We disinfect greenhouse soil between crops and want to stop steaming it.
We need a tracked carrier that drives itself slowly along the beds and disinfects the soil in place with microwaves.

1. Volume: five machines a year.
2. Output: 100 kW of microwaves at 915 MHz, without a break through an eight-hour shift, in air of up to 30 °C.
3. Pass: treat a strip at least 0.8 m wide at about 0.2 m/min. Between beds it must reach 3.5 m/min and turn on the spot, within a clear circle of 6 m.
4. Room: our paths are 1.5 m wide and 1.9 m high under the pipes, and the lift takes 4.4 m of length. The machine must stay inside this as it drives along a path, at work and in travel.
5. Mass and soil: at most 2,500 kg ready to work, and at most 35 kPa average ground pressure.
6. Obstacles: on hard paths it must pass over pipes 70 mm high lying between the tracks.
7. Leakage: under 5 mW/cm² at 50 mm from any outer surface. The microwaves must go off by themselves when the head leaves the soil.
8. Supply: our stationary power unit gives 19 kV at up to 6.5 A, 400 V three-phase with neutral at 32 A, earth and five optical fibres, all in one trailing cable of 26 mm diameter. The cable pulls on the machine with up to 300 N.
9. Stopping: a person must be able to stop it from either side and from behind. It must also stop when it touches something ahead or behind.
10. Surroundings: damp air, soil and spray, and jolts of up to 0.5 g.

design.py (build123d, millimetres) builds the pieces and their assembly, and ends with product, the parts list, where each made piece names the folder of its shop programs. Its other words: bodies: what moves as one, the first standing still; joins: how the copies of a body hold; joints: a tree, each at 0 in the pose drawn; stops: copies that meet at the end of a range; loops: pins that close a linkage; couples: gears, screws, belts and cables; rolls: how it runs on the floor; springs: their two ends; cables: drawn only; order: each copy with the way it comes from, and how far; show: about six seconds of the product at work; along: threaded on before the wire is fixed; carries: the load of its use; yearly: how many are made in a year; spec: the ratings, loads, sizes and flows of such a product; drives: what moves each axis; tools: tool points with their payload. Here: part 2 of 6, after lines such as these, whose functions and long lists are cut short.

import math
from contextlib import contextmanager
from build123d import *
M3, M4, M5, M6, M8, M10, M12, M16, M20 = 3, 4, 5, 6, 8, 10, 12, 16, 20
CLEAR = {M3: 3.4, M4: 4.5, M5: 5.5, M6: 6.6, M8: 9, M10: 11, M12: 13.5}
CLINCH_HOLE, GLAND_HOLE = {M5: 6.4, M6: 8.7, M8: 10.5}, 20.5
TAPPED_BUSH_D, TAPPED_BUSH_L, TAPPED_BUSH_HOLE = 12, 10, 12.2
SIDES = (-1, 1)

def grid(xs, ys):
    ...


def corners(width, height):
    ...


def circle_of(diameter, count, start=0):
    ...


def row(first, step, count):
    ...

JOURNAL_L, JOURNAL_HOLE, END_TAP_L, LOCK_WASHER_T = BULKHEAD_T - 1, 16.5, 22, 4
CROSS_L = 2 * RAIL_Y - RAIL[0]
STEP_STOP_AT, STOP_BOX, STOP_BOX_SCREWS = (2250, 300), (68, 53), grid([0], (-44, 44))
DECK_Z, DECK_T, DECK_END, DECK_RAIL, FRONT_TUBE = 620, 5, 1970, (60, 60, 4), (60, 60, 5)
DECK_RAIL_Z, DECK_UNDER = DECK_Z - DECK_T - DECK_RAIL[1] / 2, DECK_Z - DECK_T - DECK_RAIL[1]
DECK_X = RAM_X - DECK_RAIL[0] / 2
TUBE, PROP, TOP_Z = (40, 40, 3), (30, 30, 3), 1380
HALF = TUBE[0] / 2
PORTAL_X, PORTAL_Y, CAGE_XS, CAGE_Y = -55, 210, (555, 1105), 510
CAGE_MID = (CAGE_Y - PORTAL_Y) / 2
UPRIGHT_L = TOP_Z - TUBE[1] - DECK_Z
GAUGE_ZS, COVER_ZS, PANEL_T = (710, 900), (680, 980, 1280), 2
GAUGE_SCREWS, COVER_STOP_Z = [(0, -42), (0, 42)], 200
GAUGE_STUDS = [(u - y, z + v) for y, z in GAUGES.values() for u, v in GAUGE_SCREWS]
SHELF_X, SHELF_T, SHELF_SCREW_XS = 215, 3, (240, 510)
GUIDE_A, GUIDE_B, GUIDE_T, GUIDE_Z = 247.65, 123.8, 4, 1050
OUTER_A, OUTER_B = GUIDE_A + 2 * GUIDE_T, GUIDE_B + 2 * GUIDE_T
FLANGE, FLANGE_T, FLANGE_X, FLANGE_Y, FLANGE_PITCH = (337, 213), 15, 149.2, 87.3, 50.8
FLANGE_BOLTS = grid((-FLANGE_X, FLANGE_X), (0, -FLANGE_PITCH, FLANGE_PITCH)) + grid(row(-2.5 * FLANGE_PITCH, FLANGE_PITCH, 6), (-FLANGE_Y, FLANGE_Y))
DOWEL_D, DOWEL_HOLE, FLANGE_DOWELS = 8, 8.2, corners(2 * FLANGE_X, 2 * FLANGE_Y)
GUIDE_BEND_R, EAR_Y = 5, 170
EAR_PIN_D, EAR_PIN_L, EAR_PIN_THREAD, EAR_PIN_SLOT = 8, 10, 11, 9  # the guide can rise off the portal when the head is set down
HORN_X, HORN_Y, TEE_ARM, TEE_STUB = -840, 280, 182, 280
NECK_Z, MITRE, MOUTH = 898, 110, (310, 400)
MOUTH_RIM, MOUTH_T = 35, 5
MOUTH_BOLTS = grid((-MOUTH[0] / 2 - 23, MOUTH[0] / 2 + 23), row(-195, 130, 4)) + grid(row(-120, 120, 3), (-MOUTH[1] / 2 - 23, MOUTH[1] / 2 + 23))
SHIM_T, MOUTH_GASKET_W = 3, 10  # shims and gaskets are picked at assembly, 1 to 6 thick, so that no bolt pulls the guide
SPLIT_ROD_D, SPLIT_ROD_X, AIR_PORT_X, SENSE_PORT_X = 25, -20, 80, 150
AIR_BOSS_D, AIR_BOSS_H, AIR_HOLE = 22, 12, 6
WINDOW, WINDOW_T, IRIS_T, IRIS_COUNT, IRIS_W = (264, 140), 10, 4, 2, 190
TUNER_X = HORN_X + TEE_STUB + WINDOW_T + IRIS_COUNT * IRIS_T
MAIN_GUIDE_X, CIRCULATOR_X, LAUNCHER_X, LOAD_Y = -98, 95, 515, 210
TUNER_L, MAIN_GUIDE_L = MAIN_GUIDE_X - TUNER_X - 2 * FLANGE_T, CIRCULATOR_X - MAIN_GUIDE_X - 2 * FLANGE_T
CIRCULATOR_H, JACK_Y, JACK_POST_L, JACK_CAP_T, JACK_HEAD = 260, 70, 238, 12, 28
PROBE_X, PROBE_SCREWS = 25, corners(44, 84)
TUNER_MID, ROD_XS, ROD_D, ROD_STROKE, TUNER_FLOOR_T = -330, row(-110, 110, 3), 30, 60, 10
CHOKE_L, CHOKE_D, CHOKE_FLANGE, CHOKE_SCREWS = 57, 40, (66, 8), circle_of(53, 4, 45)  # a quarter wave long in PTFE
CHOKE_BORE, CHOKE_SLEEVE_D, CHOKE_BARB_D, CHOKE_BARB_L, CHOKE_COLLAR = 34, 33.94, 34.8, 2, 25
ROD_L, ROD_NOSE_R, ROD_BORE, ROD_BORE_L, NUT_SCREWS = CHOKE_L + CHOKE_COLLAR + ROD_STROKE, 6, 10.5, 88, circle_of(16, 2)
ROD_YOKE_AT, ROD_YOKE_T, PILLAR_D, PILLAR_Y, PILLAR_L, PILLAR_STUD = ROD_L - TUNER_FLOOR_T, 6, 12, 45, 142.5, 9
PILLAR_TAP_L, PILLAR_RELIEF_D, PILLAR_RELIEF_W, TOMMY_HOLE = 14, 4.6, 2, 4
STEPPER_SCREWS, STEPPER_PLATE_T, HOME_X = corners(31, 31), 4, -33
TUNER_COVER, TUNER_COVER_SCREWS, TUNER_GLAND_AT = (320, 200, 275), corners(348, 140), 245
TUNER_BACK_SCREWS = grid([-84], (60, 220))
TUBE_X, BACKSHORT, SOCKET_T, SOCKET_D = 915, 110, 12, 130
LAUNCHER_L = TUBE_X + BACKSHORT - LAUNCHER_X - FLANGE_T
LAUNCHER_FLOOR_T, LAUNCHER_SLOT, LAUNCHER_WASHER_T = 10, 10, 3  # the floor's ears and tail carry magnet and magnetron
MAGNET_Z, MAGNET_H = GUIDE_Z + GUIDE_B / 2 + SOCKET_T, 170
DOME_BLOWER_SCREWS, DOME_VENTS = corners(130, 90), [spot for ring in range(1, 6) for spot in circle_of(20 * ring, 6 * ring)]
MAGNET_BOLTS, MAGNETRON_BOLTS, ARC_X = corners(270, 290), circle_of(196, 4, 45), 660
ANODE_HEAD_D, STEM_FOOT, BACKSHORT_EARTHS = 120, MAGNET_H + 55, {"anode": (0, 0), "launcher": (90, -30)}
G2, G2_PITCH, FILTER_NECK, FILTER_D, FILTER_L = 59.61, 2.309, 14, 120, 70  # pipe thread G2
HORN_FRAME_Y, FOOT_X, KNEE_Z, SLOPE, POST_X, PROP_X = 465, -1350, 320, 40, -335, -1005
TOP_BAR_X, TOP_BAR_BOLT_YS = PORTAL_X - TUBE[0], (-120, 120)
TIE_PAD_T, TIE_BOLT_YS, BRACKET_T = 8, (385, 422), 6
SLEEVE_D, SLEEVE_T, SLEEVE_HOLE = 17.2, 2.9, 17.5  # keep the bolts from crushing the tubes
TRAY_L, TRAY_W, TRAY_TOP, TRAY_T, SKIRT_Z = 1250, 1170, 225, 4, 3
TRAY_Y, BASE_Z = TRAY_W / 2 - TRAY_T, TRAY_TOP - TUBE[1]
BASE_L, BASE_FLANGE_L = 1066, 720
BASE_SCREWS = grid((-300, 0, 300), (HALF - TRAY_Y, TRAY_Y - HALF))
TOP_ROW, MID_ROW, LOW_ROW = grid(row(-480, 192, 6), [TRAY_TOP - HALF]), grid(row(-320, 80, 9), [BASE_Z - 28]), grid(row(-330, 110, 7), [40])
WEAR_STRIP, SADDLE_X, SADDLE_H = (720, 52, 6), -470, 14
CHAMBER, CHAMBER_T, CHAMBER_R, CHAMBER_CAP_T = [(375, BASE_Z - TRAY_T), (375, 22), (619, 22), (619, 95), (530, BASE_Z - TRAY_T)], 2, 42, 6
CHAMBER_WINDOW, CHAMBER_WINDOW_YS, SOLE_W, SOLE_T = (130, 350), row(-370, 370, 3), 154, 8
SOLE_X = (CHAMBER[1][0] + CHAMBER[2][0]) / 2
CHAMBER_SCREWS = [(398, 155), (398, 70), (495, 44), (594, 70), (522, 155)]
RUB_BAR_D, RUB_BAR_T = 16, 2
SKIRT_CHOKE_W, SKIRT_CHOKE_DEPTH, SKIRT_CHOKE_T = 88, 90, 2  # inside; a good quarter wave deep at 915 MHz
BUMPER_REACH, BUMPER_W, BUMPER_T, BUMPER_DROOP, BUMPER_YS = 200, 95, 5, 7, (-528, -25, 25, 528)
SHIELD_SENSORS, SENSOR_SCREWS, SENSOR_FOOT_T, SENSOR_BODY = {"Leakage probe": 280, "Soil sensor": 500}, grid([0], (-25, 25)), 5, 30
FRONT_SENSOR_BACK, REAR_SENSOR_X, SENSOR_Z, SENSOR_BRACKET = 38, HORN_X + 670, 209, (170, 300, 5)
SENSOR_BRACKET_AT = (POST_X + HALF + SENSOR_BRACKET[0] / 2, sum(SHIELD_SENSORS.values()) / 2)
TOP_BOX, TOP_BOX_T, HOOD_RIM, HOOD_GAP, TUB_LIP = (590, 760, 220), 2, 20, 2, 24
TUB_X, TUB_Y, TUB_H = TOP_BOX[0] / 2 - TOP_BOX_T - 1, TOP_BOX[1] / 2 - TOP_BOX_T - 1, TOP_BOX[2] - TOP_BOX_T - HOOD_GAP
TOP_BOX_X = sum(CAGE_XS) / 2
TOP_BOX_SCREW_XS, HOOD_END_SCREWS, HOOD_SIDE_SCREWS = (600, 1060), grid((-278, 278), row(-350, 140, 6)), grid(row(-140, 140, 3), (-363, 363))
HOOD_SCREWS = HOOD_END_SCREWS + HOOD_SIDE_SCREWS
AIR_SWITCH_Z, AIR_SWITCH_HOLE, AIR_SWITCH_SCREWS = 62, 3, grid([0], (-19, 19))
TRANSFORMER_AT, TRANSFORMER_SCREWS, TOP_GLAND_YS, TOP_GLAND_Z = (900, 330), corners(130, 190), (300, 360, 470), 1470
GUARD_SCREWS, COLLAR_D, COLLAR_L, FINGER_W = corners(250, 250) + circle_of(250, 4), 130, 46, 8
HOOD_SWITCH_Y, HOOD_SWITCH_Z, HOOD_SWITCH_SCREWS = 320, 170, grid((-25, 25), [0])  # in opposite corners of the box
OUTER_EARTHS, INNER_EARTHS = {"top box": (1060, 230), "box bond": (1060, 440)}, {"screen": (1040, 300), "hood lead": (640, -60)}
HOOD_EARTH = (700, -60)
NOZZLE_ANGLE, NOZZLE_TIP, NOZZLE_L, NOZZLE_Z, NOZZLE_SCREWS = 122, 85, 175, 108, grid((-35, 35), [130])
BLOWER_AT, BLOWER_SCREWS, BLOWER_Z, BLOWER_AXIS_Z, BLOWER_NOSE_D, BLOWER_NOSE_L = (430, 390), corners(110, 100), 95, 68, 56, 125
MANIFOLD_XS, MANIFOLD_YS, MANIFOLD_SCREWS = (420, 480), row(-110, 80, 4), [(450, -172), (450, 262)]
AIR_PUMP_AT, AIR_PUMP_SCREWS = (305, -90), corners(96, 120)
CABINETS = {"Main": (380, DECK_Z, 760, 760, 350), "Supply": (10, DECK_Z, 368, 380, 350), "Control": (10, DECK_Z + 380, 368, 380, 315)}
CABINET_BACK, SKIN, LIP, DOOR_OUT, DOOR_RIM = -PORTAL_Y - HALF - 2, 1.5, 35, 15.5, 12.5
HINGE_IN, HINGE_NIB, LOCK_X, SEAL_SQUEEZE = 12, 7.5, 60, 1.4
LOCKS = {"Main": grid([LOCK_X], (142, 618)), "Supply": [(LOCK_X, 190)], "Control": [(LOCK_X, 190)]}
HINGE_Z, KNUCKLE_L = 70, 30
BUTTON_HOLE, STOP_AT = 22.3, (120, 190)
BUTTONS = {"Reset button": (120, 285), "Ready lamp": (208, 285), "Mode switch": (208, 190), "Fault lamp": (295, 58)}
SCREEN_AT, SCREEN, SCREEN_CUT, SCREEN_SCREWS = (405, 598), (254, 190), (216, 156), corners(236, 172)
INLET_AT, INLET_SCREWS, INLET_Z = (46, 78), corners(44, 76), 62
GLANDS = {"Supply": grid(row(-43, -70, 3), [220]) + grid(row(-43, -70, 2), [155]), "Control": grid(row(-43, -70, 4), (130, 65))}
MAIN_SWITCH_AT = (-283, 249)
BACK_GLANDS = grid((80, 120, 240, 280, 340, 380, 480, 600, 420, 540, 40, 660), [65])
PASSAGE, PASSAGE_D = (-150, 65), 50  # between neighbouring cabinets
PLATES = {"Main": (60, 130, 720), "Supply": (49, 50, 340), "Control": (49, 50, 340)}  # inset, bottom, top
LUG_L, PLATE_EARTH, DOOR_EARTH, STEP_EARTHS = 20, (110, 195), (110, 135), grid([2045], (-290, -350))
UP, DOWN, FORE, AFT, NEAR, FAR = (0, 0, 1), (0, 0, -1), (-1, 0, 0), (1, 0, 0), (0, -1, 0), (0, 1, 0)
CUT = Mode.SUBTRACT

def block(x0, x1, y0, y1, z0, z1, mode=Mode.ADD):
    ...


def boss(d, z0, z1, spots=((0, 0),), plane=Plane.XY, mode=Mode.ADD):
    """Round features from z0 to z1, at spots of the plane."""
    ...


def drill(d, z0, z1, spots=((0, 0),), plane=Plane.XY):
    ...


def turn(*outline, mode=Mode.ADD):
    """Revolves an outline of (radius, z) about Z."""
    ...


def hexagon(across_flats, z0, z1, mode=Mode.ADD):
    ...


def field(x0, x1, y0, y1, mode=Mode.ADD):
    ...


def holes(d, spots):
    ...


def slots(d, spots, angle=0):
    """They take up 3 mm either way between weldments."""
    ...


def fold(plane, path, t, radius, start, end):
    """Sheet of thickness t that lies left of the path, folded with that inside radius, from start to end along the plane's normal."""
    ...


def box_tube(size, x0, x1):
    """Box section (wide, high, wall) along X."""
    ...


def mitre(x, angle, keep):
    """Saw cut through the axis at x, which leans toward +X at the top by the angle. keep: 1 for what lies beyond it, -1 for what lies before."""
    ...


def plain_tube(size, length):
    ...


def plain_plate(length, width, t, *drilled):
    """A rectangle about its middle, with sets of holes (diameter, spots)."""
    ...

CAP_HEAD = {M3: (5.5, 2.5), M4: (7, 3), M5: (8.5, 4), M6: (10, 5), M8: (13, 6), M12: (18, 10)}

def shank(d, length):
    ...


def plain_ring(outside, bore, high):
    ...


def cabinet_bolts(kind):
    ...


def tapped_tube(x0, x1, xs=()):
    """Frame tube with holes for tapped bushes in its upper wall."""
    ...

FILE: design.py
def bolted_bar(length):
    with BuildPart() as bar:
        box_tube(TUBE, -length / 2, length / 2)
        drill(SLEEVE_HOLE, -HALF, HALF, grid(TOP_BAR_BOLT_YS, [0]), Plane.XZ)
    return bar.part


def make_portal_upright():
    return tapped_tube(0, UPRIGHT_L, [z - DECK_Z for z in GAUGE_ZS])


def make_near_upright():
    return tapped_tube(0, UPRIGHT_L)


def make_far_upright():
    return tapped_tube(0, UPRIGHT_L, [z - DECK_Z for z in COVER_ZS])


def make_portal_head():
    return bolted_bar(2 * (PORTAL_Y + HALF))


def make_portal_bearer():
    return tapped_tube(HALF - PORTAL_Y, PORTAL_Y - HALF, (-EAR_Y, EAR_Y))


def make_cage_bearer():
    return tapped_tube(HALF - PORTAL_Y, CAGE_Y - HALF, (-EAR_Y, EAR_Y))


def make_cage_cross_tube():
    return tapped_tube(HALF - PORTAL_Y, CAGE_Y - HALF)


def make_near_top_rail():
    return tapped_tube(PORTAL_X + HALF, CAGE_XS[1] + HALF, SHELF_SCREW_XS + TOP_BOX_SCREW_XS)


def make_middle_top_rail():
    return tapped_tube(PORTAL_X + HALF, CAGE_XS[0] - HALF, SHELF_SCREW_XS)


def make_far_top_rail():
    return tapped_tube(SHELF_X, CAGE_XS[1] + HALF, SHELF_SCREW_XS + TOP_BOX_SCREW_XS)


def make_isolator_post():
    return tapped_tube(0, JACK_POST_L)


def make_post_cap():
    with BuildPart() as cap:
        with BuildSketch():
            RectangleRounded(*TUBE[:2], 2 * TUBE[2])
            holes(M12, [(0, 0)])
        extrude(amount=JACK_CAP_T)
    return cap.part


def make_levelling_foot():
    """Stud and base as one"""
    with BuildPart() as foot:
        shank(M12, 80)
        hexagon(17, 0, 7)
        turn((0, 7), (5, 7), (5, 13), (11.5, 13), (30, JACK_HEAD - 4.5), (30, JACK_HEAD), (0, JACK_HEAD))
    return foot.part


def shelf_nuts():
    return MANIFOLD_SCREWS + [(x + u, y + v) for (x, y), screws in ((BLOWER_AT, BLOWER_SCREWS), (AIR_PUMP_AT, AIR_PUMP_SCREWS)) for u, v in screws]


def make_shelf():
    with BuildPart() as shelf:
        with BuildSketch():
            field(SHELF_X, CAGE_XS[0] - HALF - 1, -PORTAL_Y - HALF, CAGE_Y + HALF)
            holes(CLEAR[M6], grid(SHELF_SCREW_XS, (-PORTAL_Y, PORTAL_Y, CAGE_Y)))
            holes(36, grid(MANIFOLD_XS, MANIFOLD_YS))
            holes(CLINCH_HOLE[M6], shelf_nuts())
        extrude(amount=SHELF_T)
    return shelf.part


def make_generator_cover():
    span = CAGE_XS[1] - CAGE_XS[0]
    with BuildPart() as cover:
        with BuildSketch():
            RectangleRounded(span + TUBE[0], UPRIGHT_L - 20, 5)
            holes(CLEAR[M6], grid((-span / 2, span / 2), [z - COVER_ZS[1] for z in COVER_ZS]))
            holes(M5, [(x, COVER_STOP_Z + y) for x, y in STOP_BOX_SCREWS])
            with Locations(*grid((-150, 0, 150), row(-280, 22, 6))):
                SlotOverall(120, 8, mode=CUT)
        extrude(amount=PANEL_T)
    return cover.part


def make_gauge_plate():
    spacing = GAUGE_ZS[1] - GAUGE_ZS[0]
    with BuildPart() as plate:
        with BuildSketch():
            Rectangle(2 * (PORTAL_Y + HALF), spacing + 50)
            field(PORTAL_Y - HALF, PORTAL_Y + HALF, 0, GAUGE_STUDS[-1][1] + 12)  # runs up the near upright
            holes(CLEAR[M6], corners(2 * PORTAL_Y, spacing))
            holes(M5, GAUGE_STUDS)
        extrude(amount=PANEL_T)
    return plate.part


def gauge(width):
    with BuildPart() as case:
        block(-width / 2, width / 2, -34, 34, 0, 40)
        fillet(case.edges().filter_by(Axis.Z), 4)
        block(-8, 8, -49, 49, 0, 3)
        drill(CLEAR[M5], 0, 3, GAUGE_SCREWS)
        block(6 - width / 2, width / 2 - 6, 4, 24, 39, 40, CUT)
    return case.part


def make_leakage_monitor():
    return gauge(56)


def make_pressure_switch():
    return gauge(36)


def make_air_thermometer():
    return gauge(36)


def make_sensor_hub():
    return gauge(40)


# ---------------------------------------------------------------- horn frame and shield

def diagonal_z(x, face=0):
    """Height of the diagonal's axis at x, or of its upper (1) or lower (-1) face."""
    a = math.radians(SLOPE)
    return KNEE_Z + (x - FOOT_X) * math.tan(a) + face * HALF / math.cos(a)


def mitred_tube(size, length, start=0, end=0):
    with BuildPart() as tube:
        box_tube(size, -size[1], length + size[1])
        mitre(0, start, 1)
        mitre(length, end, -1)
    return tube.part


TIE_X = FOOT_X + (DECK_RAIL_Z - diagonal_z(FOOT_X, -1)) / math.tan(math.radians(SLOPE))


def make_diagonal():
    return mitred_tube(TUBE, (TOP_BAR_X - HALF - FOOT_X) / math.cos(math.radians(SLOPE)), (SLOPE - 90) / 2, SLOPE)


def make_diagonal_foot():
    return mitred_tube(TUBE, KNEE_Z - TRAY_TOP, end=(90 - SLOPE) / 2)


def make_lower_post():
    return mitred_tube(TUBE, DECK_RAIL_Z - HALF - TRAY_TOP)


def make_upper_post():
    return mitred_tube(TUBE, diagonal_z(POST_X, -1) - DECK_RAIL_Z - HALF, end=-SLOPE)


def make_tie():
    return mitred_tube(TUBE, DECK_X - TIE_PAD_T - TIE_X, 90 - SLOPE)


def make_horn_prop():
    return mitred_tube(PROP, NECK_Z - FLANGE_T - SHIM_T - BRACKET_T - diagonal_z(PROP_X, 1), -SLOPE)


def make_cross_bar():
    return plain_tube(TUBE, 2 * (HORN_FRAME_Y - HALF))


def make_top_bar():
    return bolted_bar(2 * (HORN_FRAME_Y + HALF))


def make_tie_pad():
    with BuildPart() as pad:
        with BuildSketch():
            field(TIE_BOLT_YS[0] - HORN_FRAME_Y - 18, HALF + 7, -28, 28)
            holes(CLEAR[M10], [(y - HORN_FRAME_Y, 0) for y in TIE_BOLT_YS])
        extrude(amount=TIE_PAD_T)
    return pad.part


def make_front_deck_tube():
    with BuildPart() as tube:
        box_tube(FRONT_TUBE, -CROSS_L / 2, CROSS_L / 2)
        drill(SLEEVE_HOLE, -DECK_RAIL[0], DECK_RAIL[0], [(side * y, 0) for side in SIDES for y in TIE_BOLT_YS], Plane.XZ)
    return tube.part


def make_short_sleeve():
    return plain_ring(SLEEVE_D, SLEEVE_D - 2 * SLEEVE_T, TUBE[0])


def make_long_sleeve():
    return plain_ring(SLEEVE_D, SLEEVE_D - 2 * SLEEVE_T, DECK_RAIL[0])


def make_horn_bracket():
    front, pad, reach = PROP_X - HORN_X - 21, FLANGE_PITCH + 16, HORN_FRAME_Y - HORN_Y + 21
    with BuildPart() as bracket:
        with BuildSketch() as outline:
            field(front, 15 - FLANGE_X, -pad, pad)
            field(front, 3 - FLANGE_X, 0, reach)
            fillet(outline.vertices(), 5)
            slots(CLEAR[M10], FLANGE_BOLTS[:3], 90)
        extrude(amount=BRACKET_T)
    return bracket.part


def make_bracket_shim():
    return plain_plate(30, 2 * FLANGE_PITCH + 30, SHIM_T, (CLEAR[M10], [(0, y) for _, y in FLANGE_BOLTS[:3]]))


def make_sensor_bracket():
    x, y = SENSOR_BRACKET_AT
    return plain_plate(*SENSOR_BRACKET, (M5, [(REAR_SENSOR_X - x + u, across - y + v) for across in SHIELD_SENSORS.values() for u, v in SENSOR_SCREWS]))


def make_soil_sensor():
    with BuildPart() as sensor:
        foot_plate(SENSOR_SCREWS, M5, SENSOR_FOOT_T)
        block(-SENSOR_BODY / 2, SENSOR_BODY / 2, -SENSOR_BODY / 2, SENSOR_BODY / 2, 0, SENSOR_BODY)
        boss(24, SENSOR_BODY, SENSOR_BODY + 4)
    return sensor.part


def make_leakage_probe():
    with BuildPart() as probe:
        foot_plate(SENSOR_SCREWS, M5, SENSOR_FOOT_T)
        boss(SENSOR_BODY, 0, SENSOR_BODY + 10)
        fillet(probe.edges().sort_by(Axis.Z)[-1], 10)
    return probe.part


def make_cable_saddle():
    with BuildPart() as saddle:
        block(-10, 10, -9, 19, 0, SADDLE_H)
        drill(CLEAR[M6], 0, SADDLE_H)
        drill(9, -10, 10, [(11, 6)], Plane.YZ)
    return saddle.part


def make_tray_cross_tube():
    return plain_tube(TUBE, 2 * (TRAY_Y - TUBE[0]))


def make_tray_front_tube():
    return tapped_tube(TUBE[0] - TRAY_Y, TRAY_Y - TUBE[0], BUMPER_YS)


def tray_side_tube(side):
    with BuildPart() as tube:
        box_tube(TUBE, FOOT_X - HALF - HORN_X, POST_X + HALF - HORN_X)
        drill(TAPPED_BUSH_HOLE, 0, -side * HALF, [(x, 0) for x, _ in TOP_ROW], Plane.XZ)
        drill(TAPPED_BUSH_HOLE, 0, -HALF, [(x, 0) for x, y in BASE_SCREWS if y > 0])
        if side < 0:
            drill(TAPPED_BUSH_HOLE, 0, HALF, [(SADDLE_X, 0)])
    return tube.part


def make_near_tray_tube():
    return tray_side_tube(-1)


def make_far_tray_tube():
    return tray_side_tube(1)


def make_base_plate():
    flat = TRAY_Y - TRAY_T - GUIDE_BEND_R
    with BuildPart() as plate:
        block(-BASE_L / 2, BASE_L / 2, -flat, flat, -TRAY_T, 0)
        fold(Plane.YZ, [(TRAY_Y, -45), (TRAY_Y, 0), (-TRAY_Y, 0), (-TRAY_Y, -45)], TRAY_T, GUIDE_BEND_R, -BASE_FLANGE_L / 2, BASE_FLANGE_L / 2)
        for y in (-HORN_Y, HORN_Y):
            block(-MOUTH[0] / 2, MOUTH[0] / 2, y - MOUTH[1] / 2, y + MOUTH[1] / 2, -TRAY_T, 0, CUT)
            drill(CLINCH_HOLE[M6], -TRAY_T, 0, [(u, y + v) for u, v in MOUTH_BOLTS])
        drill(CLEAR[M6], -TRAY_T, 0, BASE_SCREWS)
        drill(CLINCH_HOLE[M6], -TRAY_Y, TRAY_Y, [(x, z - BASE_Z) for x, z in MID_ROW], Plane.XZ)
    return plate.part


def side_plate_screws():
    return TOP_ROW + MID_ROW + LOW_ROW + [(end * x, z) for end in SIDES for x, z in CHAMBER_SCREWS]


def make_side_plate():
    end, top = TRAY_L / 2, TRAY_TOP - 5
    with BuildPart() as plate:
        with BuildSketch() as outline:
            Polygon((-end, SKIRT_Z), (end, SKIRT_Z), (end, 112), (end - 98, top), (112 - end, top), (-end, 112), align=None)
            knee = outline.vertices().sort_by_distance((-end, 112))
            fillet(knee[1:], 25)
            fillet(outline.vertices().sort_by_distance((-end, 112))[0], 150)
            holes(CLEAR[M6], side_plate_screws())
        extrude(amount=TRAY_T)
    return plate.part


def make_wear_strip():
    """Doubles the side plate's edge, where it runs in the soil."""
    return plain_plate(*WEAR_STRIP, (M6, [(x, z - SKIRT_Z - WEAR_STRIP[1] / 2) for x, z in LOW_ROW]))


def make_skirt_choke():
    """Groove along the side plate, open toward the soil and level with the chambers' floors. It keeps the wave from passing under the plate"""
    mouth, inner = CHAMBER[1][1], SKIRT_CHOKE_T + SKIRT_CHOKE_W
    roof = mouth + SKIRT_CHOKE_DEPTH
    with BuildPart() as choke:
        path = [(SKIRT_CHOKE_T, SKIRT_Z), (SKIRT_CHOKE_T, roof), (inner, roof), (inner, mouth)]
        fold(Plane.YZ, path, SKIRT_CHOKE_T, SKIRT_CHOKE_T, -WEAR_STRIP[0] / 2, WEAR_STRIP[0] / 2)
        drill(CLEAR[M6], -SKIRT_CHOKE_T, 0, LOW_ROW, Plane.XZ)
    return choke.part

def make_absorber_chamber():
    (long, wide), floor = CHAMBER_WINDOW, CHAMBER[1][1]
    with BuildPart() as chamber:
        fold(Plane.XY, CHAMBER, CHAMBER_T, CHAMBER_R, -TRAY_Y, TRAY_Y)
        with BuildSketch(Plane.XZ.offset(-floor)):
            with Locations(*grid([SOLE_X], CHAMBER_WINDOW_YS)):
                RectangleRounded(long, wide, 10)
        extrude(amount=-CHAMBER_T, mode=CUT)
    return chamber.part


def make_chamber_sole():
    """Lies on the chamber's floor under the absorber, and lets the wave through."""
    with BuildPart() as sole:
        Box(2 * (TRAY_Y - CHAMBER_CAP_T) - 16, SOLE_W, SOLE_T)  # it grows by 14 in 100 K
    return sole.part


def chamber_room():
    wall = make_absorber_chamber().faces().sort_by(Axis.Z)[-1].moved(Pos(0, 0, -TRAY_Y))
    with BuildSketch() as room:
        Polygon(*CHAMBER, align=None)
        fillet([v for v in room.vertices() if v.Y < CHAMBER[0][1] - 1], CHAMBER_R + CHAMBER_T)
        add(wall, mode=CUT)
    return room.sketch


def make_chamber_cap():
    with BuildPart() as cap:
        extrude(chamber_room(), CHAMBER_CAP_T, dir=UP)
        drill(M6, 0, CHAMBER_CAP_T, CHAMBER_SCREWS)
    return cap.part


def make_slate_filling():
    with BuildPart() as filling:
        extrude(chamber_room(), TRAY_Y - CHAMBER_CAP_T - 0.6, both=True)
        block(CHAMBER[1][0], CHAMBER[2][0], 0, CHAMBER[1][1] + CHAMBER_T + SOLE_T, -TRAY_Y, TRAY_Y, CUT)
    return filling.part


def make_rub_bar():
    with BuildPart() as bar:
        Cylinder(RUB_BAR_D / 2, 2 * TRAY_Y - 10)
        Hole(RUB_BAR_D / 2 - RUB_BAR_T)
    return bar.part


def bumper_edge():
    """The middle of the bumper's front edge, with X pointing ahead along the sheet."""
    return Pos(-2 * HALF, 0, 0) * Rot(0, -BUMPER_DROOP, 180) * Pos(BUMPER_REACH - 2 * HALF, 0, 0)


def make_bumper():
    tip = bumper_edge().position
    with BuildPart() as bumper:
        fold(Plane.XZ, [(tip.X, tip.Z), (-2 * HALF, 0), (HALF - 4, 0)], BUMPER_T, GUIDE_BEND_R, -TRAY_Y, TRAY_Y)
        with Locations(bumper_edge()):
            for side in SIDES:
                block(-2 * BUMPER_REACH, -BUMPER_W, side * 50, side * 505, -30, 30, CUT)
                drill(M5, 0, BUMPER_T, [(u - FRONT_SENSOR_BACK, side * y + v) for y in SHIELD_SENSORS.values() for u, v in SENSOR_SCREWS])
        drill(CLEAR[M6], 0, BUMPER_T, grid([0], BUMPER_YS))
    return bumper.part


def make_safety_edge():
    with BuildPart() as edge:
        block(-12, 14, -TRAY_Y, TRAY_Y, -12, BUMPER_T + 3)
        fillet(edge.edges().filter_by(Axis.Y).group_by(Axis.X)[-1], 6)
        block(-12, 0, -TRAY_Y, TRAY_Y, 0, BUMPER_T, CUT)
    return edge.part


# ---------------------------------------------------------------- waveguide

def flange(t, opening=(GUIDE_A, GUIDE_B), bolt_hole=CLEAR[M10], dowel_hole=DOWEL_HOLE):
    with BuildPart() as plate:
        with BuildSketch():
            RectangleRounded(*FLANGE, 8)
            Rectangle(*opening, mode=CUT)
            holes(bolt_hole, FLANGE_BOLTS)
            holes(dowel_hole, FLANGE_DOWELS)
        extrude(amount=t)
    return plate.part


def make_plain_flange():
    return flange(FLANGE_T)


def make_tapped_flange():
    return flange(FLANGE_T, bolt_hole=M10, dowel_hole=DOWEL_D)


def make_window():
    with BuildPart() as window:
        Box(*WINDOW, WINDOW_T)
    return window.part


def make_window_frame():
    """Carries the wall current past the PTFE, whose rim the flanges hold."""
    return flange(WINDOW_T, (WINDOW[0] + 1, WINDOW[1] + 1))


def make_adjusting_plate():
    return flange(IRIS_T, (IRIS_W, GUIDE_B))


def mouth_frame(t, inset):
    with BuildPart() as rim:
        with BuildSketch():
            RectangleRounded(MOUTH[0] + 2 * MOUTH_RIM, MOUTH[1] + 2 * MOUTH_RIM, 10)
            Rectangle(MOUTH[0] + 2 * inset, MOUTH[1] + 2 * inset, mode=CUT)
            slots(CLEAR[M6], MOUTH_BOLTS, 90)
        extrude(amount=t)
    return rim.part


def make_mouth_flange():
    return mouth_frame(MOUTH_T, 0)


def make_mouth_shim():
    """Sets the horn's height, and how far the gasket inside it is squeezed."""
    return mouth_frame(SHIM_T, MOUTH_GASKET_W + 0.5)


def make_mouth_gasket():
    with BuildPart() as gasket:
        with BuildSketch():
            Rectangle(MOUTH[0] + 2 * MOUTH_GASKET_W, MOUTH[1] + 2 * MOUTH_GASKET_W)
            Rectangle(*MOUTH, mode=CUT)
        extrude(amount=SHIM_T)
    return gasket.part


HORN_H = NECK_Z - FLANGE_T - BASE_Z - SHIM_T - MOUTH_T
HORN_LEANS = [math.atan((mouth - neck) / 2 / HORN_H) for mouth, neck in zip(MOUTH, (GUIDE_A, GUIDE_B))]


def horn_panel(bottom, top, lean):
    """Its inner face is z = 0. It ends where the outer edge meets the neck flange."""
    slant = HORN_H / math.cos(lean)
    with BuildPart() as panel:
        with BuildSketch():
            Polygon((-bottom / 2, 0), (bottom / 2, 0), (top / 2, slant), (-top / 2, slant), align=None)
            field(-bottom, bottom, slant - GUIDE_T * math.tan(lean), slant + 1, CUT)
        extrude(amount=GUIDE_T)
    return panel.part


def make_horn_face():
    return horn_panel(MOUTH[1] + 2 * GUIDE_T, OUTER_B, HORN_LEANS[0])


def make_horn_flank():
    return horn_panel(MOUTH[0] - 0.1, GUIDE_A - 0.1, HORN_LEANS[1])


# The mitred bend is drawn about the crossing of its two axes, with X outward and Y up.
BEND_IN, BEND_DOWN = TEE_ARM + FLANGE_T - HORN_Y, NECK_Z + FLANGE_T - GUIDE_Z
BEND_BACK = [(OUTER_B / 2, BEND_DOWN), (OUTER_B / 2, OUTER_B / 2 - MITRE), (OUTER_B / 2 - MITRE, OUTER_B / 2), (BEND_IN, OUTER_B / 2)]
BEND_THROAT = [(BEND_IN, -OUTER_B / 2), (-OUTER_B / 2, -OUTER_B / 2), (-OUTER_B / 2, BEND_DOWN)]
MITRE_FACE = Plane(((OUTER_B - MITRE) / 2, (OUTER_B - MITRE) / 2, 0), UP, (1, 1, 0))


def make_bend_cheek():
    with BuildPart() as cheek:
        with BuildSketch():
            Polygon(*BEND_BACK, *BEND_THROAT, align=None)
        extrude(amount=GUIDE_T)
    return cheek.part


def make_bend_back():
    with BuildPart() as back:
        fold(Plane.XY, BEND_BACK, GUIDE_T, GUIDE_BEND_R, -GUIDE_A / 2, GUIDE_A / 2)
        drill(AIR_HOLE, -GUIDE_T, 0, plane=MITRE_FACE)
    return back.part


def make_bend_throat():
    with BuildPart() as throat:
        fold(Plane.XY, BEND_THROAT, GUIDE_T, GUIDE_BEND_R, -GUIDE_A / 2, GUIDE_A / 2)
    return throat.part


def make_tee_floor():
    with BuildPart() as floor:
        with BuildSketch():
            Rectangle(OUTER_A, 2 * (TEE_ARM - FLANGE_T))
            field(0, TEE_STUB - FLANGE_T, -OUTER_A / 2, OUTER_A / 2)
            holes(CLEAR[M8], [(SPLIT_ROD_X, 0)])
        extrude(amount=GUIDE_T)
    return floor.part


def make_tee_roof():
    with BuildPart() as roof:
        add(make_tee_floor())
        drill(AIR_HOLE, 0, GUIDE_T, [(AIR_PORT_X, 0)])
    return roof.part


def make_tee_front():
    return plain_plate(2 * (TEE_ARM - FLANGE_T), GUIDE_B, GUIDE_T)


def make_tee_corner():
    with BuildPart() as corner:
        path = [(TEE_STUB - FLANGE_T, OUTER_A / 2), (OUTER_A / 2, OUTER_A / 2), (OUTER_A / 2, TEE_ARM - FLANGE_T)]
        fold(Plane.XY, path, GUIDE_T, GUIDE_BEND_R, -GUIDE_B / 2, GUIDE_B / 2)
    return corner.part


def make_splitting_rod():
    with BuildPart() as rod:
        Cylinder(SPLIT_ROD_D / 2, GUIDE_B)
        chamfer(rod.edges().filter_by(GeomType.CIRCLE), 0.5)
        for end in SIDES:
            drill(M8, end * GUIDE_B / 2, end * (GUIDE_B / 2 - END_TAP_L))
    return rod.part


def make_air_boss():
    return plain_ring(AIR_BOSS_D, M10, AIR_BOSS_H)


def make_air_fitting():
    with BuildPart() as fitting:
        shank(M10, 10)
        hexagon(19, 0, 9)
        turn((0, 9), (9, 9), (9, 24), (7, 24), (7, 26), (10, 26), (10, 28), (0, 28))
        drill(AIR_HOLE, -10, 28)
    return fitting.part


TUNER_SHIFT = TUNER_MID - (TUNER_X + MAIN_GUIDE_X) / 2


def make_tuner_floor():
    def shifted(spots, xs=ROD_XS):
        return [(TUNER_SHIFT + x + u, v) for x in xs for u, v in spots]
    return plain_plate(TUNER_L, OUTER_A, TUNER_FLOOR_T, (CHOKE_D + 0.6, shifted([(0, 0)])), (M6, shifted(grid([0], (-PILLAR_Y, PILLAR_Y)))),
                       (M5, shifted(CHOKE_SCREWS) + shifted(TUNER_COVER_SCREWS, [0])))


def make_tuner_roof():
    return plain_plate(TUNER_L, OUTER_A, GUIDE_T, (AIR_HOLE, grid((AIR_PORT_X, SENSE_PORT_X), [0])))


def make_tuner_wall():
    return plain_plate(TUNER_L, GUIDE_B, GUIDE_T)


def guide_floor(length, t, ear_xs, slot):
    """With ears that lie on the frame's bearers."""
    with BuildPart() as floor:
        with BuildSketch():
            field(-length / 2, max(length / 2, ear_xs[-1]), -OUTER_A / 2, OUTER_A / 2)
            with Locations(*grid(ear_xs, [0])):
                RectangleRounded(36, 2 * EAR_Y + 24, 5)
            slots(slot, grid(ear_xs, (-EAR_Y, EAR_Y)))
        extrude(amount=t)
    return floor.part


def make_main_guide_floor():
    return guide_floor(MAIN_GUIDE_L, GUIDE_T, [PORTAL_X - (MAIN_GUIDE_X + CIRCULATOR_X) / 2], EAR_PIN_SLOT)


def make_main_guide_roof():
    return plain_plate(MAIN_GUIDE_L, OUTER_A, GUIDE_T, (30, [(PROBE_X, 0)]), (M5, [(PROBE_X + x, y) for x, y in PROBE_SCREWS]))


def make_main_guide_wall():
    return plain_plate(MAIN_GUIDE_L, GUIDE_B, GUIDE_T)


LAUNCHER_MID = LAUNCHER_X + FLANGE_T + LAUNCHER_L / 2


def make_launcher_floor():
    return guide_floor(LAUNCHER_L, LAUNCHER_FLOOR_T, [x - LAUNCHER_MID for x in CAGE_XS], LAUNCHER_SLOT)


def make_launcher_roof():
    axis = TUBE_X - LAUNCHER_MID
    with BuildPart() as roof:
        with BuildSketch():
            Rectangle(LAUNCHER_L, OUTER_A)
            with Locations((axis, 0)):
                RectangleRounded(310, 330, 20)
                holes(SOCKET_D + 0.6, [(0, 0)])
                holes(M10, MAGNET_BOLTS)
            holes(M12, [(ARC_X - LAUNCHER_MID, 0)])
        extrude(amount=SOCKET_T)
    return roof.part


def make_launcher_wall():
    """90 m3/h of air cross the dome through the screens in both walls, whose holes are far below cut-off."""
    def at_dome(spots):
        return [(TUBE_X - LAUNCHER_MID + u, v) for u, v in spots]
    return plain_plate(LAUNCHER_L, GUIDE_B, GUIDE_T, (AIR_HOLE, at_dome(DOME_VENTS)), (M5, at_dome(DOME_BLOWER_SCREWS)))


def make_backshort():
    return plain_plate(OUTER_A, GUIDE_B, GUIDE_T, (M5, BACKSHORT_EARTHS.values()))


def make_power_coupler():
    with BuildPart() as coupler:
        block(-30, 30, -50, 50, 0, 4)
        block(-24, 24, -30, 30, 4, 50)
        boss(29.5, -GUIDE_T, 0)
        drill(CLEAR[M5], 0, 4, PROBE_SCREWS)
    return coupler.part


def make_arc_detector():
    with BuildPart() as detector:
        shank(M12, SOCKET_T)
        hexagon(22, 0, 8)
        boss(20, 8, 40)
    return detector.part


def hose_tails(z0, z1, spots, plane=Plane.XY, d=13):
    boss(d, z0, z1, spots, plane)
    drill(d - 3, z0, z1, spots, plane)


def make_circulator():
    half = (LAUNCHER_X - CIRCULATOR_X) / 2
    with BuildPart() as circulator:
        Box(2 * half, OUTER_A, OUTER_B)
        block(-OUTER_A / 2, OUTER_A / 2, 0, LOAD_Y, -OUTER_B / 2, OUTER_B / 2)
        boss(230, -115, 115)  # magnets over the ferrite discs
        boss(250, 115, CIRCULATOR_H / 2)
        boss(250, -CIRCULATOR_H / 2, -115)
        hose_tails(CIRCULATOR_H / 2, 165, grid((-40, 40), [0]))
        with Locations(at(-half, 0, 0, AFT), at(half, 0, 0, FORE), at(0, LOAD_Y, 0, NEAR)):
            add(make_plain_flange())
        Box(2 * half, GUIDE_A, GUIDE_B, mode=CUT)
        block(-GUIDE_A / 2, GUIDE_A / 2, 0, LOAD_Y, -GUIDE_B / 2, GUIDE_B / 2, CUT)
    return circulator.part


def make_water_load():
    with BuildPart() as load:
        block(-140, 140, -80, 80, 170, 320)
        fillet(load.edges().filter_by(Axis.Z), 15)
        block(-OUTER_A / 2, OUTER_A / 2, -OUTER_B / 2, OUTER_B / 2, 0, 170)
        add(make_tapped_flange())
        block(-GUIDE_A / 2, GUIDE_A / 2, -GUIDE_B / 2, GUIDE_B / 2, 0, 170, CUT)
        block(-130, 130, -72, 72, 182, 310, CUT)  # water chamber
        hose_tails(72, 115, [(-40, 260), (40, 260)], Plane.XZ.offset(-187))
    return load.part


def make_socket_ring():
    r = SOCKET_D / 2
    with BuildPart() as ring:
        turn((r - 10, -SOCKET_T), (r - 1, -SOCKET_T), (r, 1 - SOCKET_T), (r, 0), (r + 9, 0), (r + 9, 8), (r - 9, 8), (r - 10, 7))
    return ring.part


def make_magnetron_gasket():
    return plain_ring(149.6, 112, 2)


def make_electromagnet():
    with BuildPart() as magnet:
        boss(320, 12, MAGNET_H)
        fillet(magnet.edges().sort_by(Axis.Z)[-1], 10)
        with BuildSketch():
            RectangleRounded(310, 330, 20)
            holes(CLEAR[M10], MAGNET_BOLTS)
        extrude(amount=12)
        drill(150, 0, MAGNET_H)
        drill(M8, MAGNET_H - 20, MAGNET_H, MAGNETRON_BOLTS)
        hose_tails(-100, -170, [(MANIFOLD_YS[0], 66), (MANIFOLD_YS[0], 116)], Plane.YZ)
    return magnet.part


def make_magnetron_anode():
    with BuildPart() as anode:
        turn((0, 10), (72, 10), (72, MAGNET_H), (110, MAGNET_H), (110, MAGNET_H + 14), (0, MAGNET_H + 14))
        boss(ANODE_HEAD_D, MAGNET_H + 14, STEM_FOOT)
        drill(CLEAR[M8], MAGNET_H, MAGNET_H + 14, MAGNETRON_BOLTS)
        turn((8, 50), (24, 50), (24, 130), (8, 130), mode=CUT)  # round the cathode lie ten resonant cavities
        drill(22, 50, 130, circle_of(92, 10))
        with PolarLocations(0, 10):
            block(22, 37, -2, 2, 50, 130, CUT)
        hose_tails(-45, -110, [(-22, MAGNET_H + 32), (22, MAGNET_H + 32)], Plane.YZ)
    return anode.part


def make_magnetron_dome():
    with BuildPart() as dome:
        boss(100, -105, 10)
        fillet(dome.edges().sort_by(Axis.Z)[0], 40)
    return dome.part


def make_magnetron_stem():
    with BuildPart() as stem:
        boss(60, STEM_FOOT, STEM_FOOT + 130)
        for z in row(STEM_FOOT + 15, 25, 4):
            boss(76, z, z + 8)
        boss(44, STEM_FOOT + 130, STEM_FOOT + 155)  # the two filament terminals
        boss(26, STEM_FOOT + 155, STEM_FOOT + 185)
    return stem.part


# ---------------------------------------------------------------- tuner

def make_choke_bush():
    """With the rod it forms a line of 5 ohms, open below and so a short circuit at the guide's wall."""
    bore, r, (flange_d, flange_t), end = CHOKE_BORE / 2, CHOKE_D / 2, CHOKE_FLANGE, CHOKE_L - TUNER_FLOOR_T
    with BuildPart() as bush:
        turn((bore, -TUNER_FLOOR_T), (r - 0.5, -TUNER_FLOOR_T), (r, 0.5 - TUNER_FLOOR_T), (r, 0), (flange_d / 2, 0), (flange_d / 2, flange_t),
             (r, flange_t), (r, end - 1), (r - 1, end), (bore + 0.5, end), (bore, end - 0.5))
        drill(CHOKE_BARB_D + 0.2, -TUNER_FLOOR_T, CHOKE_BARB_L - TUNER_FLOOR_T)
        drill(CLEAR[M5], 0, flange_t, CHOKE_SCREWS)
    return bush.part


def make_choke_sleeve():
    """Guides the rod and keeps it off the bush; its collar keeps the yoke off too. It snaps in from below."""
    bore, r, barb, end = ROD_D / 2 + 0.05, CHOKE_SLEEVE_D / 2, CHOKE_BARB_D / 2, CHOKE_L + CHOKE_COLLAR
    with BuildPart() as sleeve:
        turn((bore, 0), (r - 0.2, 0), (barb, CHOKE_BARB_L - 0.5), (barb, CHOKE_BARB_L), (r, CHOKE_BARB_L), (r, CHOKE_L), (CHOKE_D / 2, CHOKE_L),
             (CHOKE_D / 2, end), (bore + 0.5, end), (bore, end - 0.5))
    return sleeve.part


def make_tuner_rod():
    with BuildPart() as rod:
        boss(ROD_D - 0.08, 0, ROD_L)
        fillet(rod.edges().sort_by(Axis.Z)[-1], ROD_NOSE_R)  # no edge that could spark
        drill(ROD_BORE, 0, ROD_BORE_L)
        drill(M3, 0, 10, NUT_SCREWS)
    return rod.part


def make_rod_yoke():
    with BuildPart() as yoke:
        with BuildSketch():
            SlotCenterToCenter(2 * PILLAR_Y, 36, rotation=90)
            with Locations((HOME_X / 2, 0)):
                SlotCenterToCenter(-HOME_X, 16)
            holes(PILLAR_D + 0.4, grid([0], (-PILLAR_Y, PILLAR_Y)))
            holes(ROD_BORE, [(0, 0)])
            holes(CLEAR[M3], NUT_SCREWS)
        extrude(amount=ROD_YOKE_T)
    return yoke.part


def make_guide_pillar():
    r, neck = PILLAR_D / 2, PILLAR_RELIEF_D / 2
    with BuildPart() as pillar:
        turn((0, -PILLAR_STUD), (2.2, -PILLAR_STUD), (M6 / 2, 0.8 - PILLAR_STUD), (M6 / 2, -PILLAR_RELIEF_W), (neck, -PILLAR_RELIEF_W),
             (neck, 0), (r, 0), (r, PILLAR_L - 0.5), (r - 0.5, PILLAR_L), (0, PILLAR_L))
        drill(M6, PILLAR_L - PILLAR_TAP_L, PILLAR_L)
        drill(TOMMY_HOLE, -r, r, [(0, 40)], Plane.XZ)
    return pillar.part


def make_stepper_plate():
    def each(spots):
        return [(x + u, v) for x in ROD_XS for u, v in spots]
    return plain_plate(310, 2 * PILLAR_Y + 24, STEPPER_PLATE_T, (22.3, each([(0, 0)])), (CLEAR[M3], each(STEPPER_SCREWS)),
                       (CLEAR[M6], each(grid([0], (-PILLAR_Y, PILLAR_Y)))), (M8, each([(HOME_X, 0)])))


def make_stepper_body():
    with BuildPart() as motor:
        block(-21.15, 21.15, -21.15, 21.15, -40, 0)
        chamfer(motor.edges().filter_by(Axis.Z), 4.5)
        boss(22, 0, 2)
        block(-8, 8, -8, 8, -46, -40)  # keyed socket
        drill(8.2, -30, 2)
        drill(M3, -4.5, 0, STEPPER_SCREWS)
    return motor.part


def make_stepper_screw():
    with BuildPart() as screw:
        boss(8, -29.8, 100)
        chamfer(screw.edges().sort_by(Axis.Z)[-1], 0.8)
    return screw.part


def make_stepper_nut():
    with BuildPart() as nut:
        boss(10.2, -5, 10)
        boss(22, -3.5, 0)
        drill(3.5, -3.5, 0, circle_of(16, 4))
        drill(8.1, -5, 10)
    return nut.part


def make_home_sensor():
    with BuildPart() as sensor:
        boss(M8, -7.5, 28)
        hexagon(13, 0, 4)
    return sensor.part


def make_tuner_cover():
    x, y, deep = TUNER_COVER[0] / 2, TUNER_COVER[1] / 2 - PANEL_T, TUNER_COVER[2]
    with BuildPart() as cover:
        fold(Plane.XZ, [(x + 24, PANEL_T), (x, PANEL_T), (x, deep), (-x, deep), (-x, PANEL_T), (-x - 24, PANEL_T)], PANEL_T, PANEL_T, -y, y)
        drill(CLEAR[M5], 0, PANEL_T, TUNER_COVER_SCREWS)
        drill(CLINCH_HOLE[M5], -x, x, TUNER_BACK_SCREWS, Plane.YZ)
    return cover.part


def make_tuner_cover_front():
    with BuildPart() as side:
        with BuildSketch() as outline:
            field(-TUNER_COVER[0] / 2, TUNER_COVER[0] / 2, -TUNER_COVER[2], 0)
            fillet(outline.vertices().group_by(Axis.Y)[0], 2 * PANEL_T)
        extrude(amount=PANEL_T)
        drill(GLAND_HOLE, 0, PANEL_T, grid(ROD_XS, [-TUNER_GLAND_AT]))
    return side.part


def make_tuner_cover_back():
    """With this off, the cover slides away sideways over the cross bar."""
    x, y = TUNER_COVER[0] / 2 + PANEL_T, -TUNER_COVER[1] / 2 - PANEL_T
    with BuildPart() as back:
        fold(Plane.XY, [(-x, y + 32), (-x, y), (x, y), (x, y + 32)], PANEL_T, PANEL_T, 5, TUNER_COVER[2])
        drill(CLEAR[M5], -x, x, TUNER_BACK_SCREWS, Plane.YZ)
    return back.part


# ---------------------------------------------------------------- top box and shelf

def in_top_box(spots):
    return [(x - TOP_BOX_X, y - CAGE_MID) for x, y in spots]


def make_top_box_tub():
    x, y, inner = TUB_X, TUB_Y - TOP_BOX_T, TUB_X - TOP_BOX_T
    with BuildPart() as tub:
        fold(Plane.XZ, [(TUB_LIP - x, TUB_H), (-x, TUB_H), (-x, 0), (x, 0), (x, TUB_H), (x - TUB_LIP, TUB_H)], TOP_BOX_T, TOP_BOX_T, -y, y)
        drill(230, 0, TOP_BOX_T, in_top_box([(TUBE_X, 0)]))  # the magnetron passes through here
        drill(CLEAR[M6], 0, TOP_BOX_T, in_top_box(grid(TOP_BOX_SCREW_XS, (-PORTAL_Y, CAGE_Y))))
        drill(M5, 0, TOP_BOX_T, in_top_box((TRANSFORMER_AT[0] + u, TRANSFORMER_AT[1] + v) for u, v in TRANSFORMER_SCREWS))
        drill(M5, 0, TOP_BOX_T, in_top_box([*OUTER_EARTHS.values(), *INNER_EARTHS.values(), *[(TUBE_X + u, v) for u, v in GUARD_SCREWS]]))
        drill(M5, 0, TOP_BOX_T, in_top_box(point(nozzle_place(), u, 0, v)[:2] for u, v in NOZZLE_SCREWS))
        for end in SIDES:
            drill(M5, end * inner, end * x, [(end * HOOD_SWITCH_Y + u, HOOD_SWITCH_Z) for u, _ in HOOD_SWITCH_SCREWS], Plane.YZ)
        drill(CLINCH_HOLE[M5], TUB_H - TOP_BOX_T, TUB_H, HOOD_END_SCREWS)
        drill(BLOWER_NOSE_D + 1, -x, -inner, [(BLOWER_AT[1] - CAGE_MID, SHELF_T + BLOWER_Z)], Plane.YZ)
        drill(GLAND_HOLE, inner, x, [(v - CAGE_MID, TOP_GLAND_Z - TOP_Z) for v in TOP_GLAND_YS], Plane.YZ)
        drill(AIR_HOLE, inner, x, [(u - 240, v + 100) for u, v in DOME_VENTS], Plane.YZ)  # the cathode's air leaves here
    return tub.part


def top_box_side(*drilled):
    """Welded on the tub's end, with its share of the lip. The welds fill the relief slits, which are drawn open"""
    lip, side_y = TUB_X - TUB_LIP, HOOD_SIDE_SCREWS[-1][1]
    with BuildPart() as side:
        with BuildSketch() as outline:
            field(-TUB_X, TUB_X, 0, TUB_H)
            fillet(outline.vertices(), 2 * TOP_BOX_T)
            field(-lip, lip, TUB_H - 5, TUB_H, CUT)
            for d, spots in drilled:
                holes(d, spots)
        extrude(amount=TOP_BOX_T)
        fold(Plane.YZ, [(TUB_H - 8, 0), (TUB_H, 0), (TUB_H, TUB_LIP + TOP_BOX_T)], TOP_BOX_T, TOP_BOX_T, TOP_BOX_T - lip, lip - TOP_BOX_T)
        drill(CLINCH_HOLE[M5], -TUB_H, TOP_BOX_T - TUB_H, [(x, TUB_Y - side_y) for x, y in HOOD_SIDE_SCREWS if y > 0], Plane.XZ)
        drill(10, -TUB_H, TOP_BOX_T - TUB_H, [(x - TOP_BOX_X, TUB_Y + CAGE_MID - CAGE_Y) for x in TOP_BOX_SCREW_XS], Plane.XZ)  # for the driver
    return side.part


def make_top_box_near_side():
    return top_box_side((CLEAR[M5], [(u, AIR_SWITCH_Z + v) for u, v in AIR_SWITCH_SCREWS]), (AIR_SWITCH_HOLE, [(0, AIR_SWITCH_Z)]))


def make_top_box_far_side():
    return top_box_side()


def make_top_box_hood():
    x, y = TOP_BOX[0] / 2, TOP_BOX[1] / 2
    with BuildPart() as hood:
        pan(-x, x, -y, y, HOOD_RIM, TOP_BOX_T)
        drill(CLEAR[M5], -TOP_BOX_T, 0, HOOD_SCREWS)
        drill(M5, -TOP_BOX_T, 0, in_top_box([HOOD_EARTH]))
    return hood.part


def make_hood_gasket():
    with BuildPart() as gasket:
        with BuildSketch():
            Rectangle(2 * TUB_X - 8, 2 * TUB_Y - 8)
            Rectangle(2 * (TUB_X - TUB_LIP), 2 * (TUB_Y - TUB_LIP), mode=CUT)
            holes(CLEAR[M5], HOOD_SCREWS)
        extrude(amount=HOOD_GAP + 0.4)
    return gasket.part


def foot_plate(screws, d, t):
    x, y = screws[-1]
    block(-x - 10, x + 10, -y - 10, y + 10, 0, t)
    drill(CLEAR[d], 0, t, screws)


def make_stem_guard():
    """Shuts the floor round the cathode stem, against hands and microwaves."""
    return plain_plate(280, 280, TOP_BOX_T, (COLLAR_D + 0.4, [(0, 0)]), (CLEAR[M6], GUARD_SCREWS))


def make_stem_collar():
    """Reaches down to the anode, 25 clear of the ceramic's ribs, so that all 200 of its creepage count."""
    return plain_ring(COLLAR_D, COLLAR_D - 2 * TOP_BOX_T, COLLAR_L)


def make_finger_strip():
    return plain_ring(COLLAR_D - 2 * TOP_BOX_T - 0.1, ANODE_HEAD_D, FINGER_W)


def nozzle_place():
    return Pos(TUBE_X, 0, TOP_Z + TOP_BOX_T) * Rot(0, 0, NOZZLE_ANGLE) * at(NOZZLE_TIP, 0, NOZZLE_Z, AFT)


def make_cathode_nozzle():
    """Blows 15 m/s at the filament terminals and their seals."""
    r, (x, z) = BLOWER_NOSE_D / 2, NOZZLE_SCREWS[-1]
    with BuildPart() as nozzle:
        block(-x - 10, x + 10, -NOZZLE_Z, 4 - NOZZLE_Z, z - 10, z + 10)
        block(-20, 20, -NOZZLE_Z, 0, z - 2, z + 2)
        block(-2, 2, -NOZZLE_Z, 0, z - 10, z + 10)
        turn((0, 0), (23, 0), (r, z - 20), (r, NOZZLE_L), (0, NOZZLE_L))
        turn((0, 0), (20, 0), (r - 3, z - 20), (r - 3, NOZZLE_L), (0, NOZZLE_L), mode=CUT)
        drill(CLEAR[M5], NOZZLE_Z - 4, NOZZLE_Z, NOZZLE_SCREWS, Plane.XZ)
    return nozzle.part


def make_air_switch():
    with BuildPart() as switch:
        boss(58, 0, 30)
        fillet(switch.edges().sort_by(Axis.Z)[-1], 4)
        drill(M5, 0, 9, AIR_SWITCH_SCREWS)
    return switch.part


def make_air_filter():
    with BuildPart() as cartridge:
        boss(FILTER_D, 0, FILTER_L)
        drill(G2, 0, FILTER_L - 4)
        with PolarLocations(0, 12):  # pleats
            block(0, FILTER_D, -4, 4, FILTER_NECK + 2, FILTER_L - 4, CUT)
    return cartridge.part


def make_hood_switch():
    with BuildPart() as switch:
        block(-15, 15, -10, 25, 0, 55)
        block(-15, 15, 25, 45, 28, 55)
        foot_plate(HOOD_SWITCH_SCREWS, M5, 4)
    return switch.part


def make_dome_blower():
    with BuildPart() as blower:
        boss(114, 0, 48)
        foot_plate(DOME_BLOWER_SCREWS, M5, 4)
        drill(108, 0, 45)
        boss(G2, 48, 48 + FILTER_NECK)
        drill(50, 45, 48 + FILTER_NECK)
    return blower.part


def make_filament_transformer():
    with BuildPart() as transformer:
        block(-72, 72, -50, 50, 35, 135)  # windings
        fillet(transformer.edges().filter_by(Axis.Z), 12)
        block(-40, 40, -80, 80, 4, 170)  # core
        foot_plate(TRANSFORMER_SCREWS, M5, 4)
        boss(28, 80, 120, [(0, 111), (0, 145)], Plane.XZ)  # insulated studs
    return transformer.part


def make_blower():
    axis = [(0, BLOWER_AXIS_Z)]
    with BuildPart() as blower:
        boss(124, -32, 32, axis, Plane.XZ)
        boss(70, 32, 90, axis, Plane.XZ)
        boss(G2, -32 - FILTER_NECK, -32, axis, Plane.XZ)
        boss(BLOWER_NOSE_D, 0, BLOWER_NOSE_L, [(0, BLOWER_Z)], Plane.YZ)
        block(-30, 30, -30, 30, 4, 20)
        foot_plate(BLOWER_SCREWS, M6, 4)
        drill(BLOWER_NOSE_D - 6, 0, BLOWER_NOSE_L, [(0, BLOWER_Z)], Plane.YZ)
        drill(116, -29, 29, axis, Plane.XZ)
        drill(50, -32 - FILTER_NECK, -29, axis, Plane.XZ)
    return blower.part


AIR_OUTLETS = grid((-66, -44, -22, 0), [40])


def make_air_pump():
    with BuildPart() as pump:
        boss(72, -90, 0, [(0, 42)], Plane.XZ)
        block(-36, 36, -80, 14, 4, 78)
        foot_plate(AIR_PUMP_SCREWS, M6, 4)
        hose_tails(-36, -60, AIR_OUTLETS, Plane.YZ, 10)
    return pump.part

def make_water_manifold():
    """Flow and return bars on two stands; every branch has a valve and a flow switch."""
    left, right = (y for _, y in MANIFOLD_SCREWS)
    with BuildPart() as manifold:
        boss(36, -left - 14, 14 - right, grid(MANIFOLD_XS, [92]), Plane.XZ)
        for y, way in ((left, 1), (right, -1)):
            block(MANIFOLD_XS[0] - 14, MANIFOLD_XS[1] + 14, y - way * 10, y + way * 24, 0, 4)
            block(MANIFOLD_XS[0] - 14, MANIFOLD_XS[1] + 14, y + way * 20, y + way * 24, 4, 92)
        branches = grid(MANIFOLD_XS, MANIFOLD_YS)
        boss(28, 45, 92, branches)
        hose_tails(15, 45, grid(MANIFOLD_XS, MANIFOLD_YS[:-1]))
        hose_tails(15, 45, grid(MANIFOLD_XS, MANIFOLD_YS[-1:]), d=19)
        boss(14, 92, 135, branches)
        boss(26, 135, 150, branches)
        boss(12, 92, 195, [(MANIFOLD_XS[1], 90)])  # air vent
        boss(24, 195, 230, [(MANIFOLD_XS[1], 90)])
        drill(CLEAR[M6], 0, 4, MANIFOLD_SCREWS)
    return manifold.part


# ---------------------------------------------------------------- cabinets

def plate_screws(kind):
    inset, bottom, top = PLATES[kind]
    return grid((inset + 10, CABINETS[kind][2] - inset - 10), (bottom + 25, top - 25))


def hinge_guard(kind):
    """Where a screw's head stands over the upper hinge, so that the door can't be lifted off without a tool."""
    _, _, width, height, _ = CABINETS[kind]
    return width - HINGE_IN, height - HINGE_Z + KNUCKLE_L + 0.5 + CAP_HEAD[M6][0] / 2


def cabinet_walls(kind):
    _, _, width, height, depth = CABINETS[kind]
    front = DOOR_OUT - depth
    with BuildPart() as shell:
        fold(Plane.XY, [(width - LIP, front), (width, front), (width, 0), (0, 0), (0, front), (LIP, front)], SKIN, SKIN, SKIN, height - SKIN)
        for _, z in LOCKS[kind]:  # strikes
            block(LIP, LOCK_X - 13, front, front + SKIN, z - 12, z + 8)
        drill(M5, 0, SKIN, plate_screws(kind), Plane.XZ)
        drill(CLINCH_HOLE[M6], -front - SKIN, -front, [hinge_guard(kind)], Plane.XZ)
        if kind == "Supply":
            drill(BUTTON_HOLE, 0, SKIN, [MAIN_SWITCH_AT], Plane.YZ)
        if kind == "Main":
            drill(GLAND_HOLE, 0, SKIN, BACK_GLANDS, Plane.XZ)
            drill(PASSAGE_D, 0, SKIN, [(PASSAGE[0], PASSAGE[1] + CABINETS[small][1] - DECK_Z) for small in GLANDS], Plane.YZ)
        else:
            drill(GLAND_HOLE, 0, SKIN, GLANDS[kind], Plane.YZ)
            drill(PASSAGE_D, width - SKIN, width, [PASSAGE], Plane.YZ)
    return shell.part


def cabinet_part(kind, mode):
    """The small cabinets are too deep to fold in one: their hinge side is cut off (SUBTRACT) or kept (INTERSECT), and butt-welded."""
    _, _, width, height, depth = CABINETS[kind]
    with BuildPart() as part:
        add(cabinet_walls(kind))
        block(width / 2, width + 1, -depth, -LIP, 0, height, mode)
    return part.part


def cabinet_end(kind, bolted):
    """Floor or roof, with its share of the lip that the door seals on."""
    _, _, width, _, depth = CABINETS[kind]
    front = DOOR_OUT - depth
    with BuildPart() as end:
        with BuildSketch() as outline:
            field(0, width, front, 0)
            fillet(outline.vertices(), 2 * SKIN)
            field(LIP, width - LIP, front, front + 5, CUT)
            if bolted:
                holes(CLEAR[M8], cabinet_bolts(kind))
        extrude(amount=SKIN)
        fold(Plane.YZ, [(front, LIP), (front, 0), (front + 8, 0)], SKIN, SKIN, LIP + SKIN, width - LIP - SKIN)
    return end.part


def pan(x0, x1, y0, y1, rim, t):
    """A sheet with its outer face at z = 0 and all four edges folded down."""
    fold(Plane.XZ, [(x1, -rim), (x1, 0), (x0, 0), (x0, -rim)], t, t, 2 * t - y1, -2 * t - y0)
    fold(Plane.YZ, [(y1, -rim), (y1, 0), (y0, 0), (y0, -rim)], t, t, x0 + 2 * t, x1 - 2 * t)


def door_outline(kind, inset=0):
    _, _, width, height, _ = CABINETS[kind]
    edge = 2 * SKIN + inset
    return edge, width - HINGE_IN - HINGE_NIB - inset, edge, height - edge


def cabinet_door(kind):
    with BuildPart() as door:
        pan(*door_outline(kind), DOOR_RIM, SKIN)
        with BuildSketch():
            with Locations(*LOCKS[kind], *([STOP_AT, *BUTTONS.values()] if kind == "Control" else [])):
                Circle(BUTTON_HOLE / 2)
            if kind == "Main":
                with Locations(SCREEN_AT):
                    Rectangle(*SCREEN_CUT)
                    with Locations(*SCREEN_SCREWS):
                        Circle(CLEAR[M4] / 2)
            if kind == "Supply":
                with Locations(DOOR_EARTH):
                    Circle(M5 / 2)
                with Locations(INLET_AT):
                    Circle(12)
                    with Locations(*INLET_SCREWS):
                        Circle(CLEAR[M5] / 2)
        extrude(amount=-SKIN, mode=CUT)
    return door.part


def door_seal(kind):
    with BuildPart() as seal:
        for inset, reach in ((0, DOOR_RIM - DOOR_OUT - SEAL_SQUEEZE), (SKIN, DOOR_RIM - SKIN)):  # the bead, and the flap that shuts the corners
            with BuildSketch(Plane.XY.offset(-DOOR_RIM)):
                field(*door_outline(kind, inset))
                field(*door_outline(kind, 4), CUT)
            extrude(amount=reach)
    return seal.part
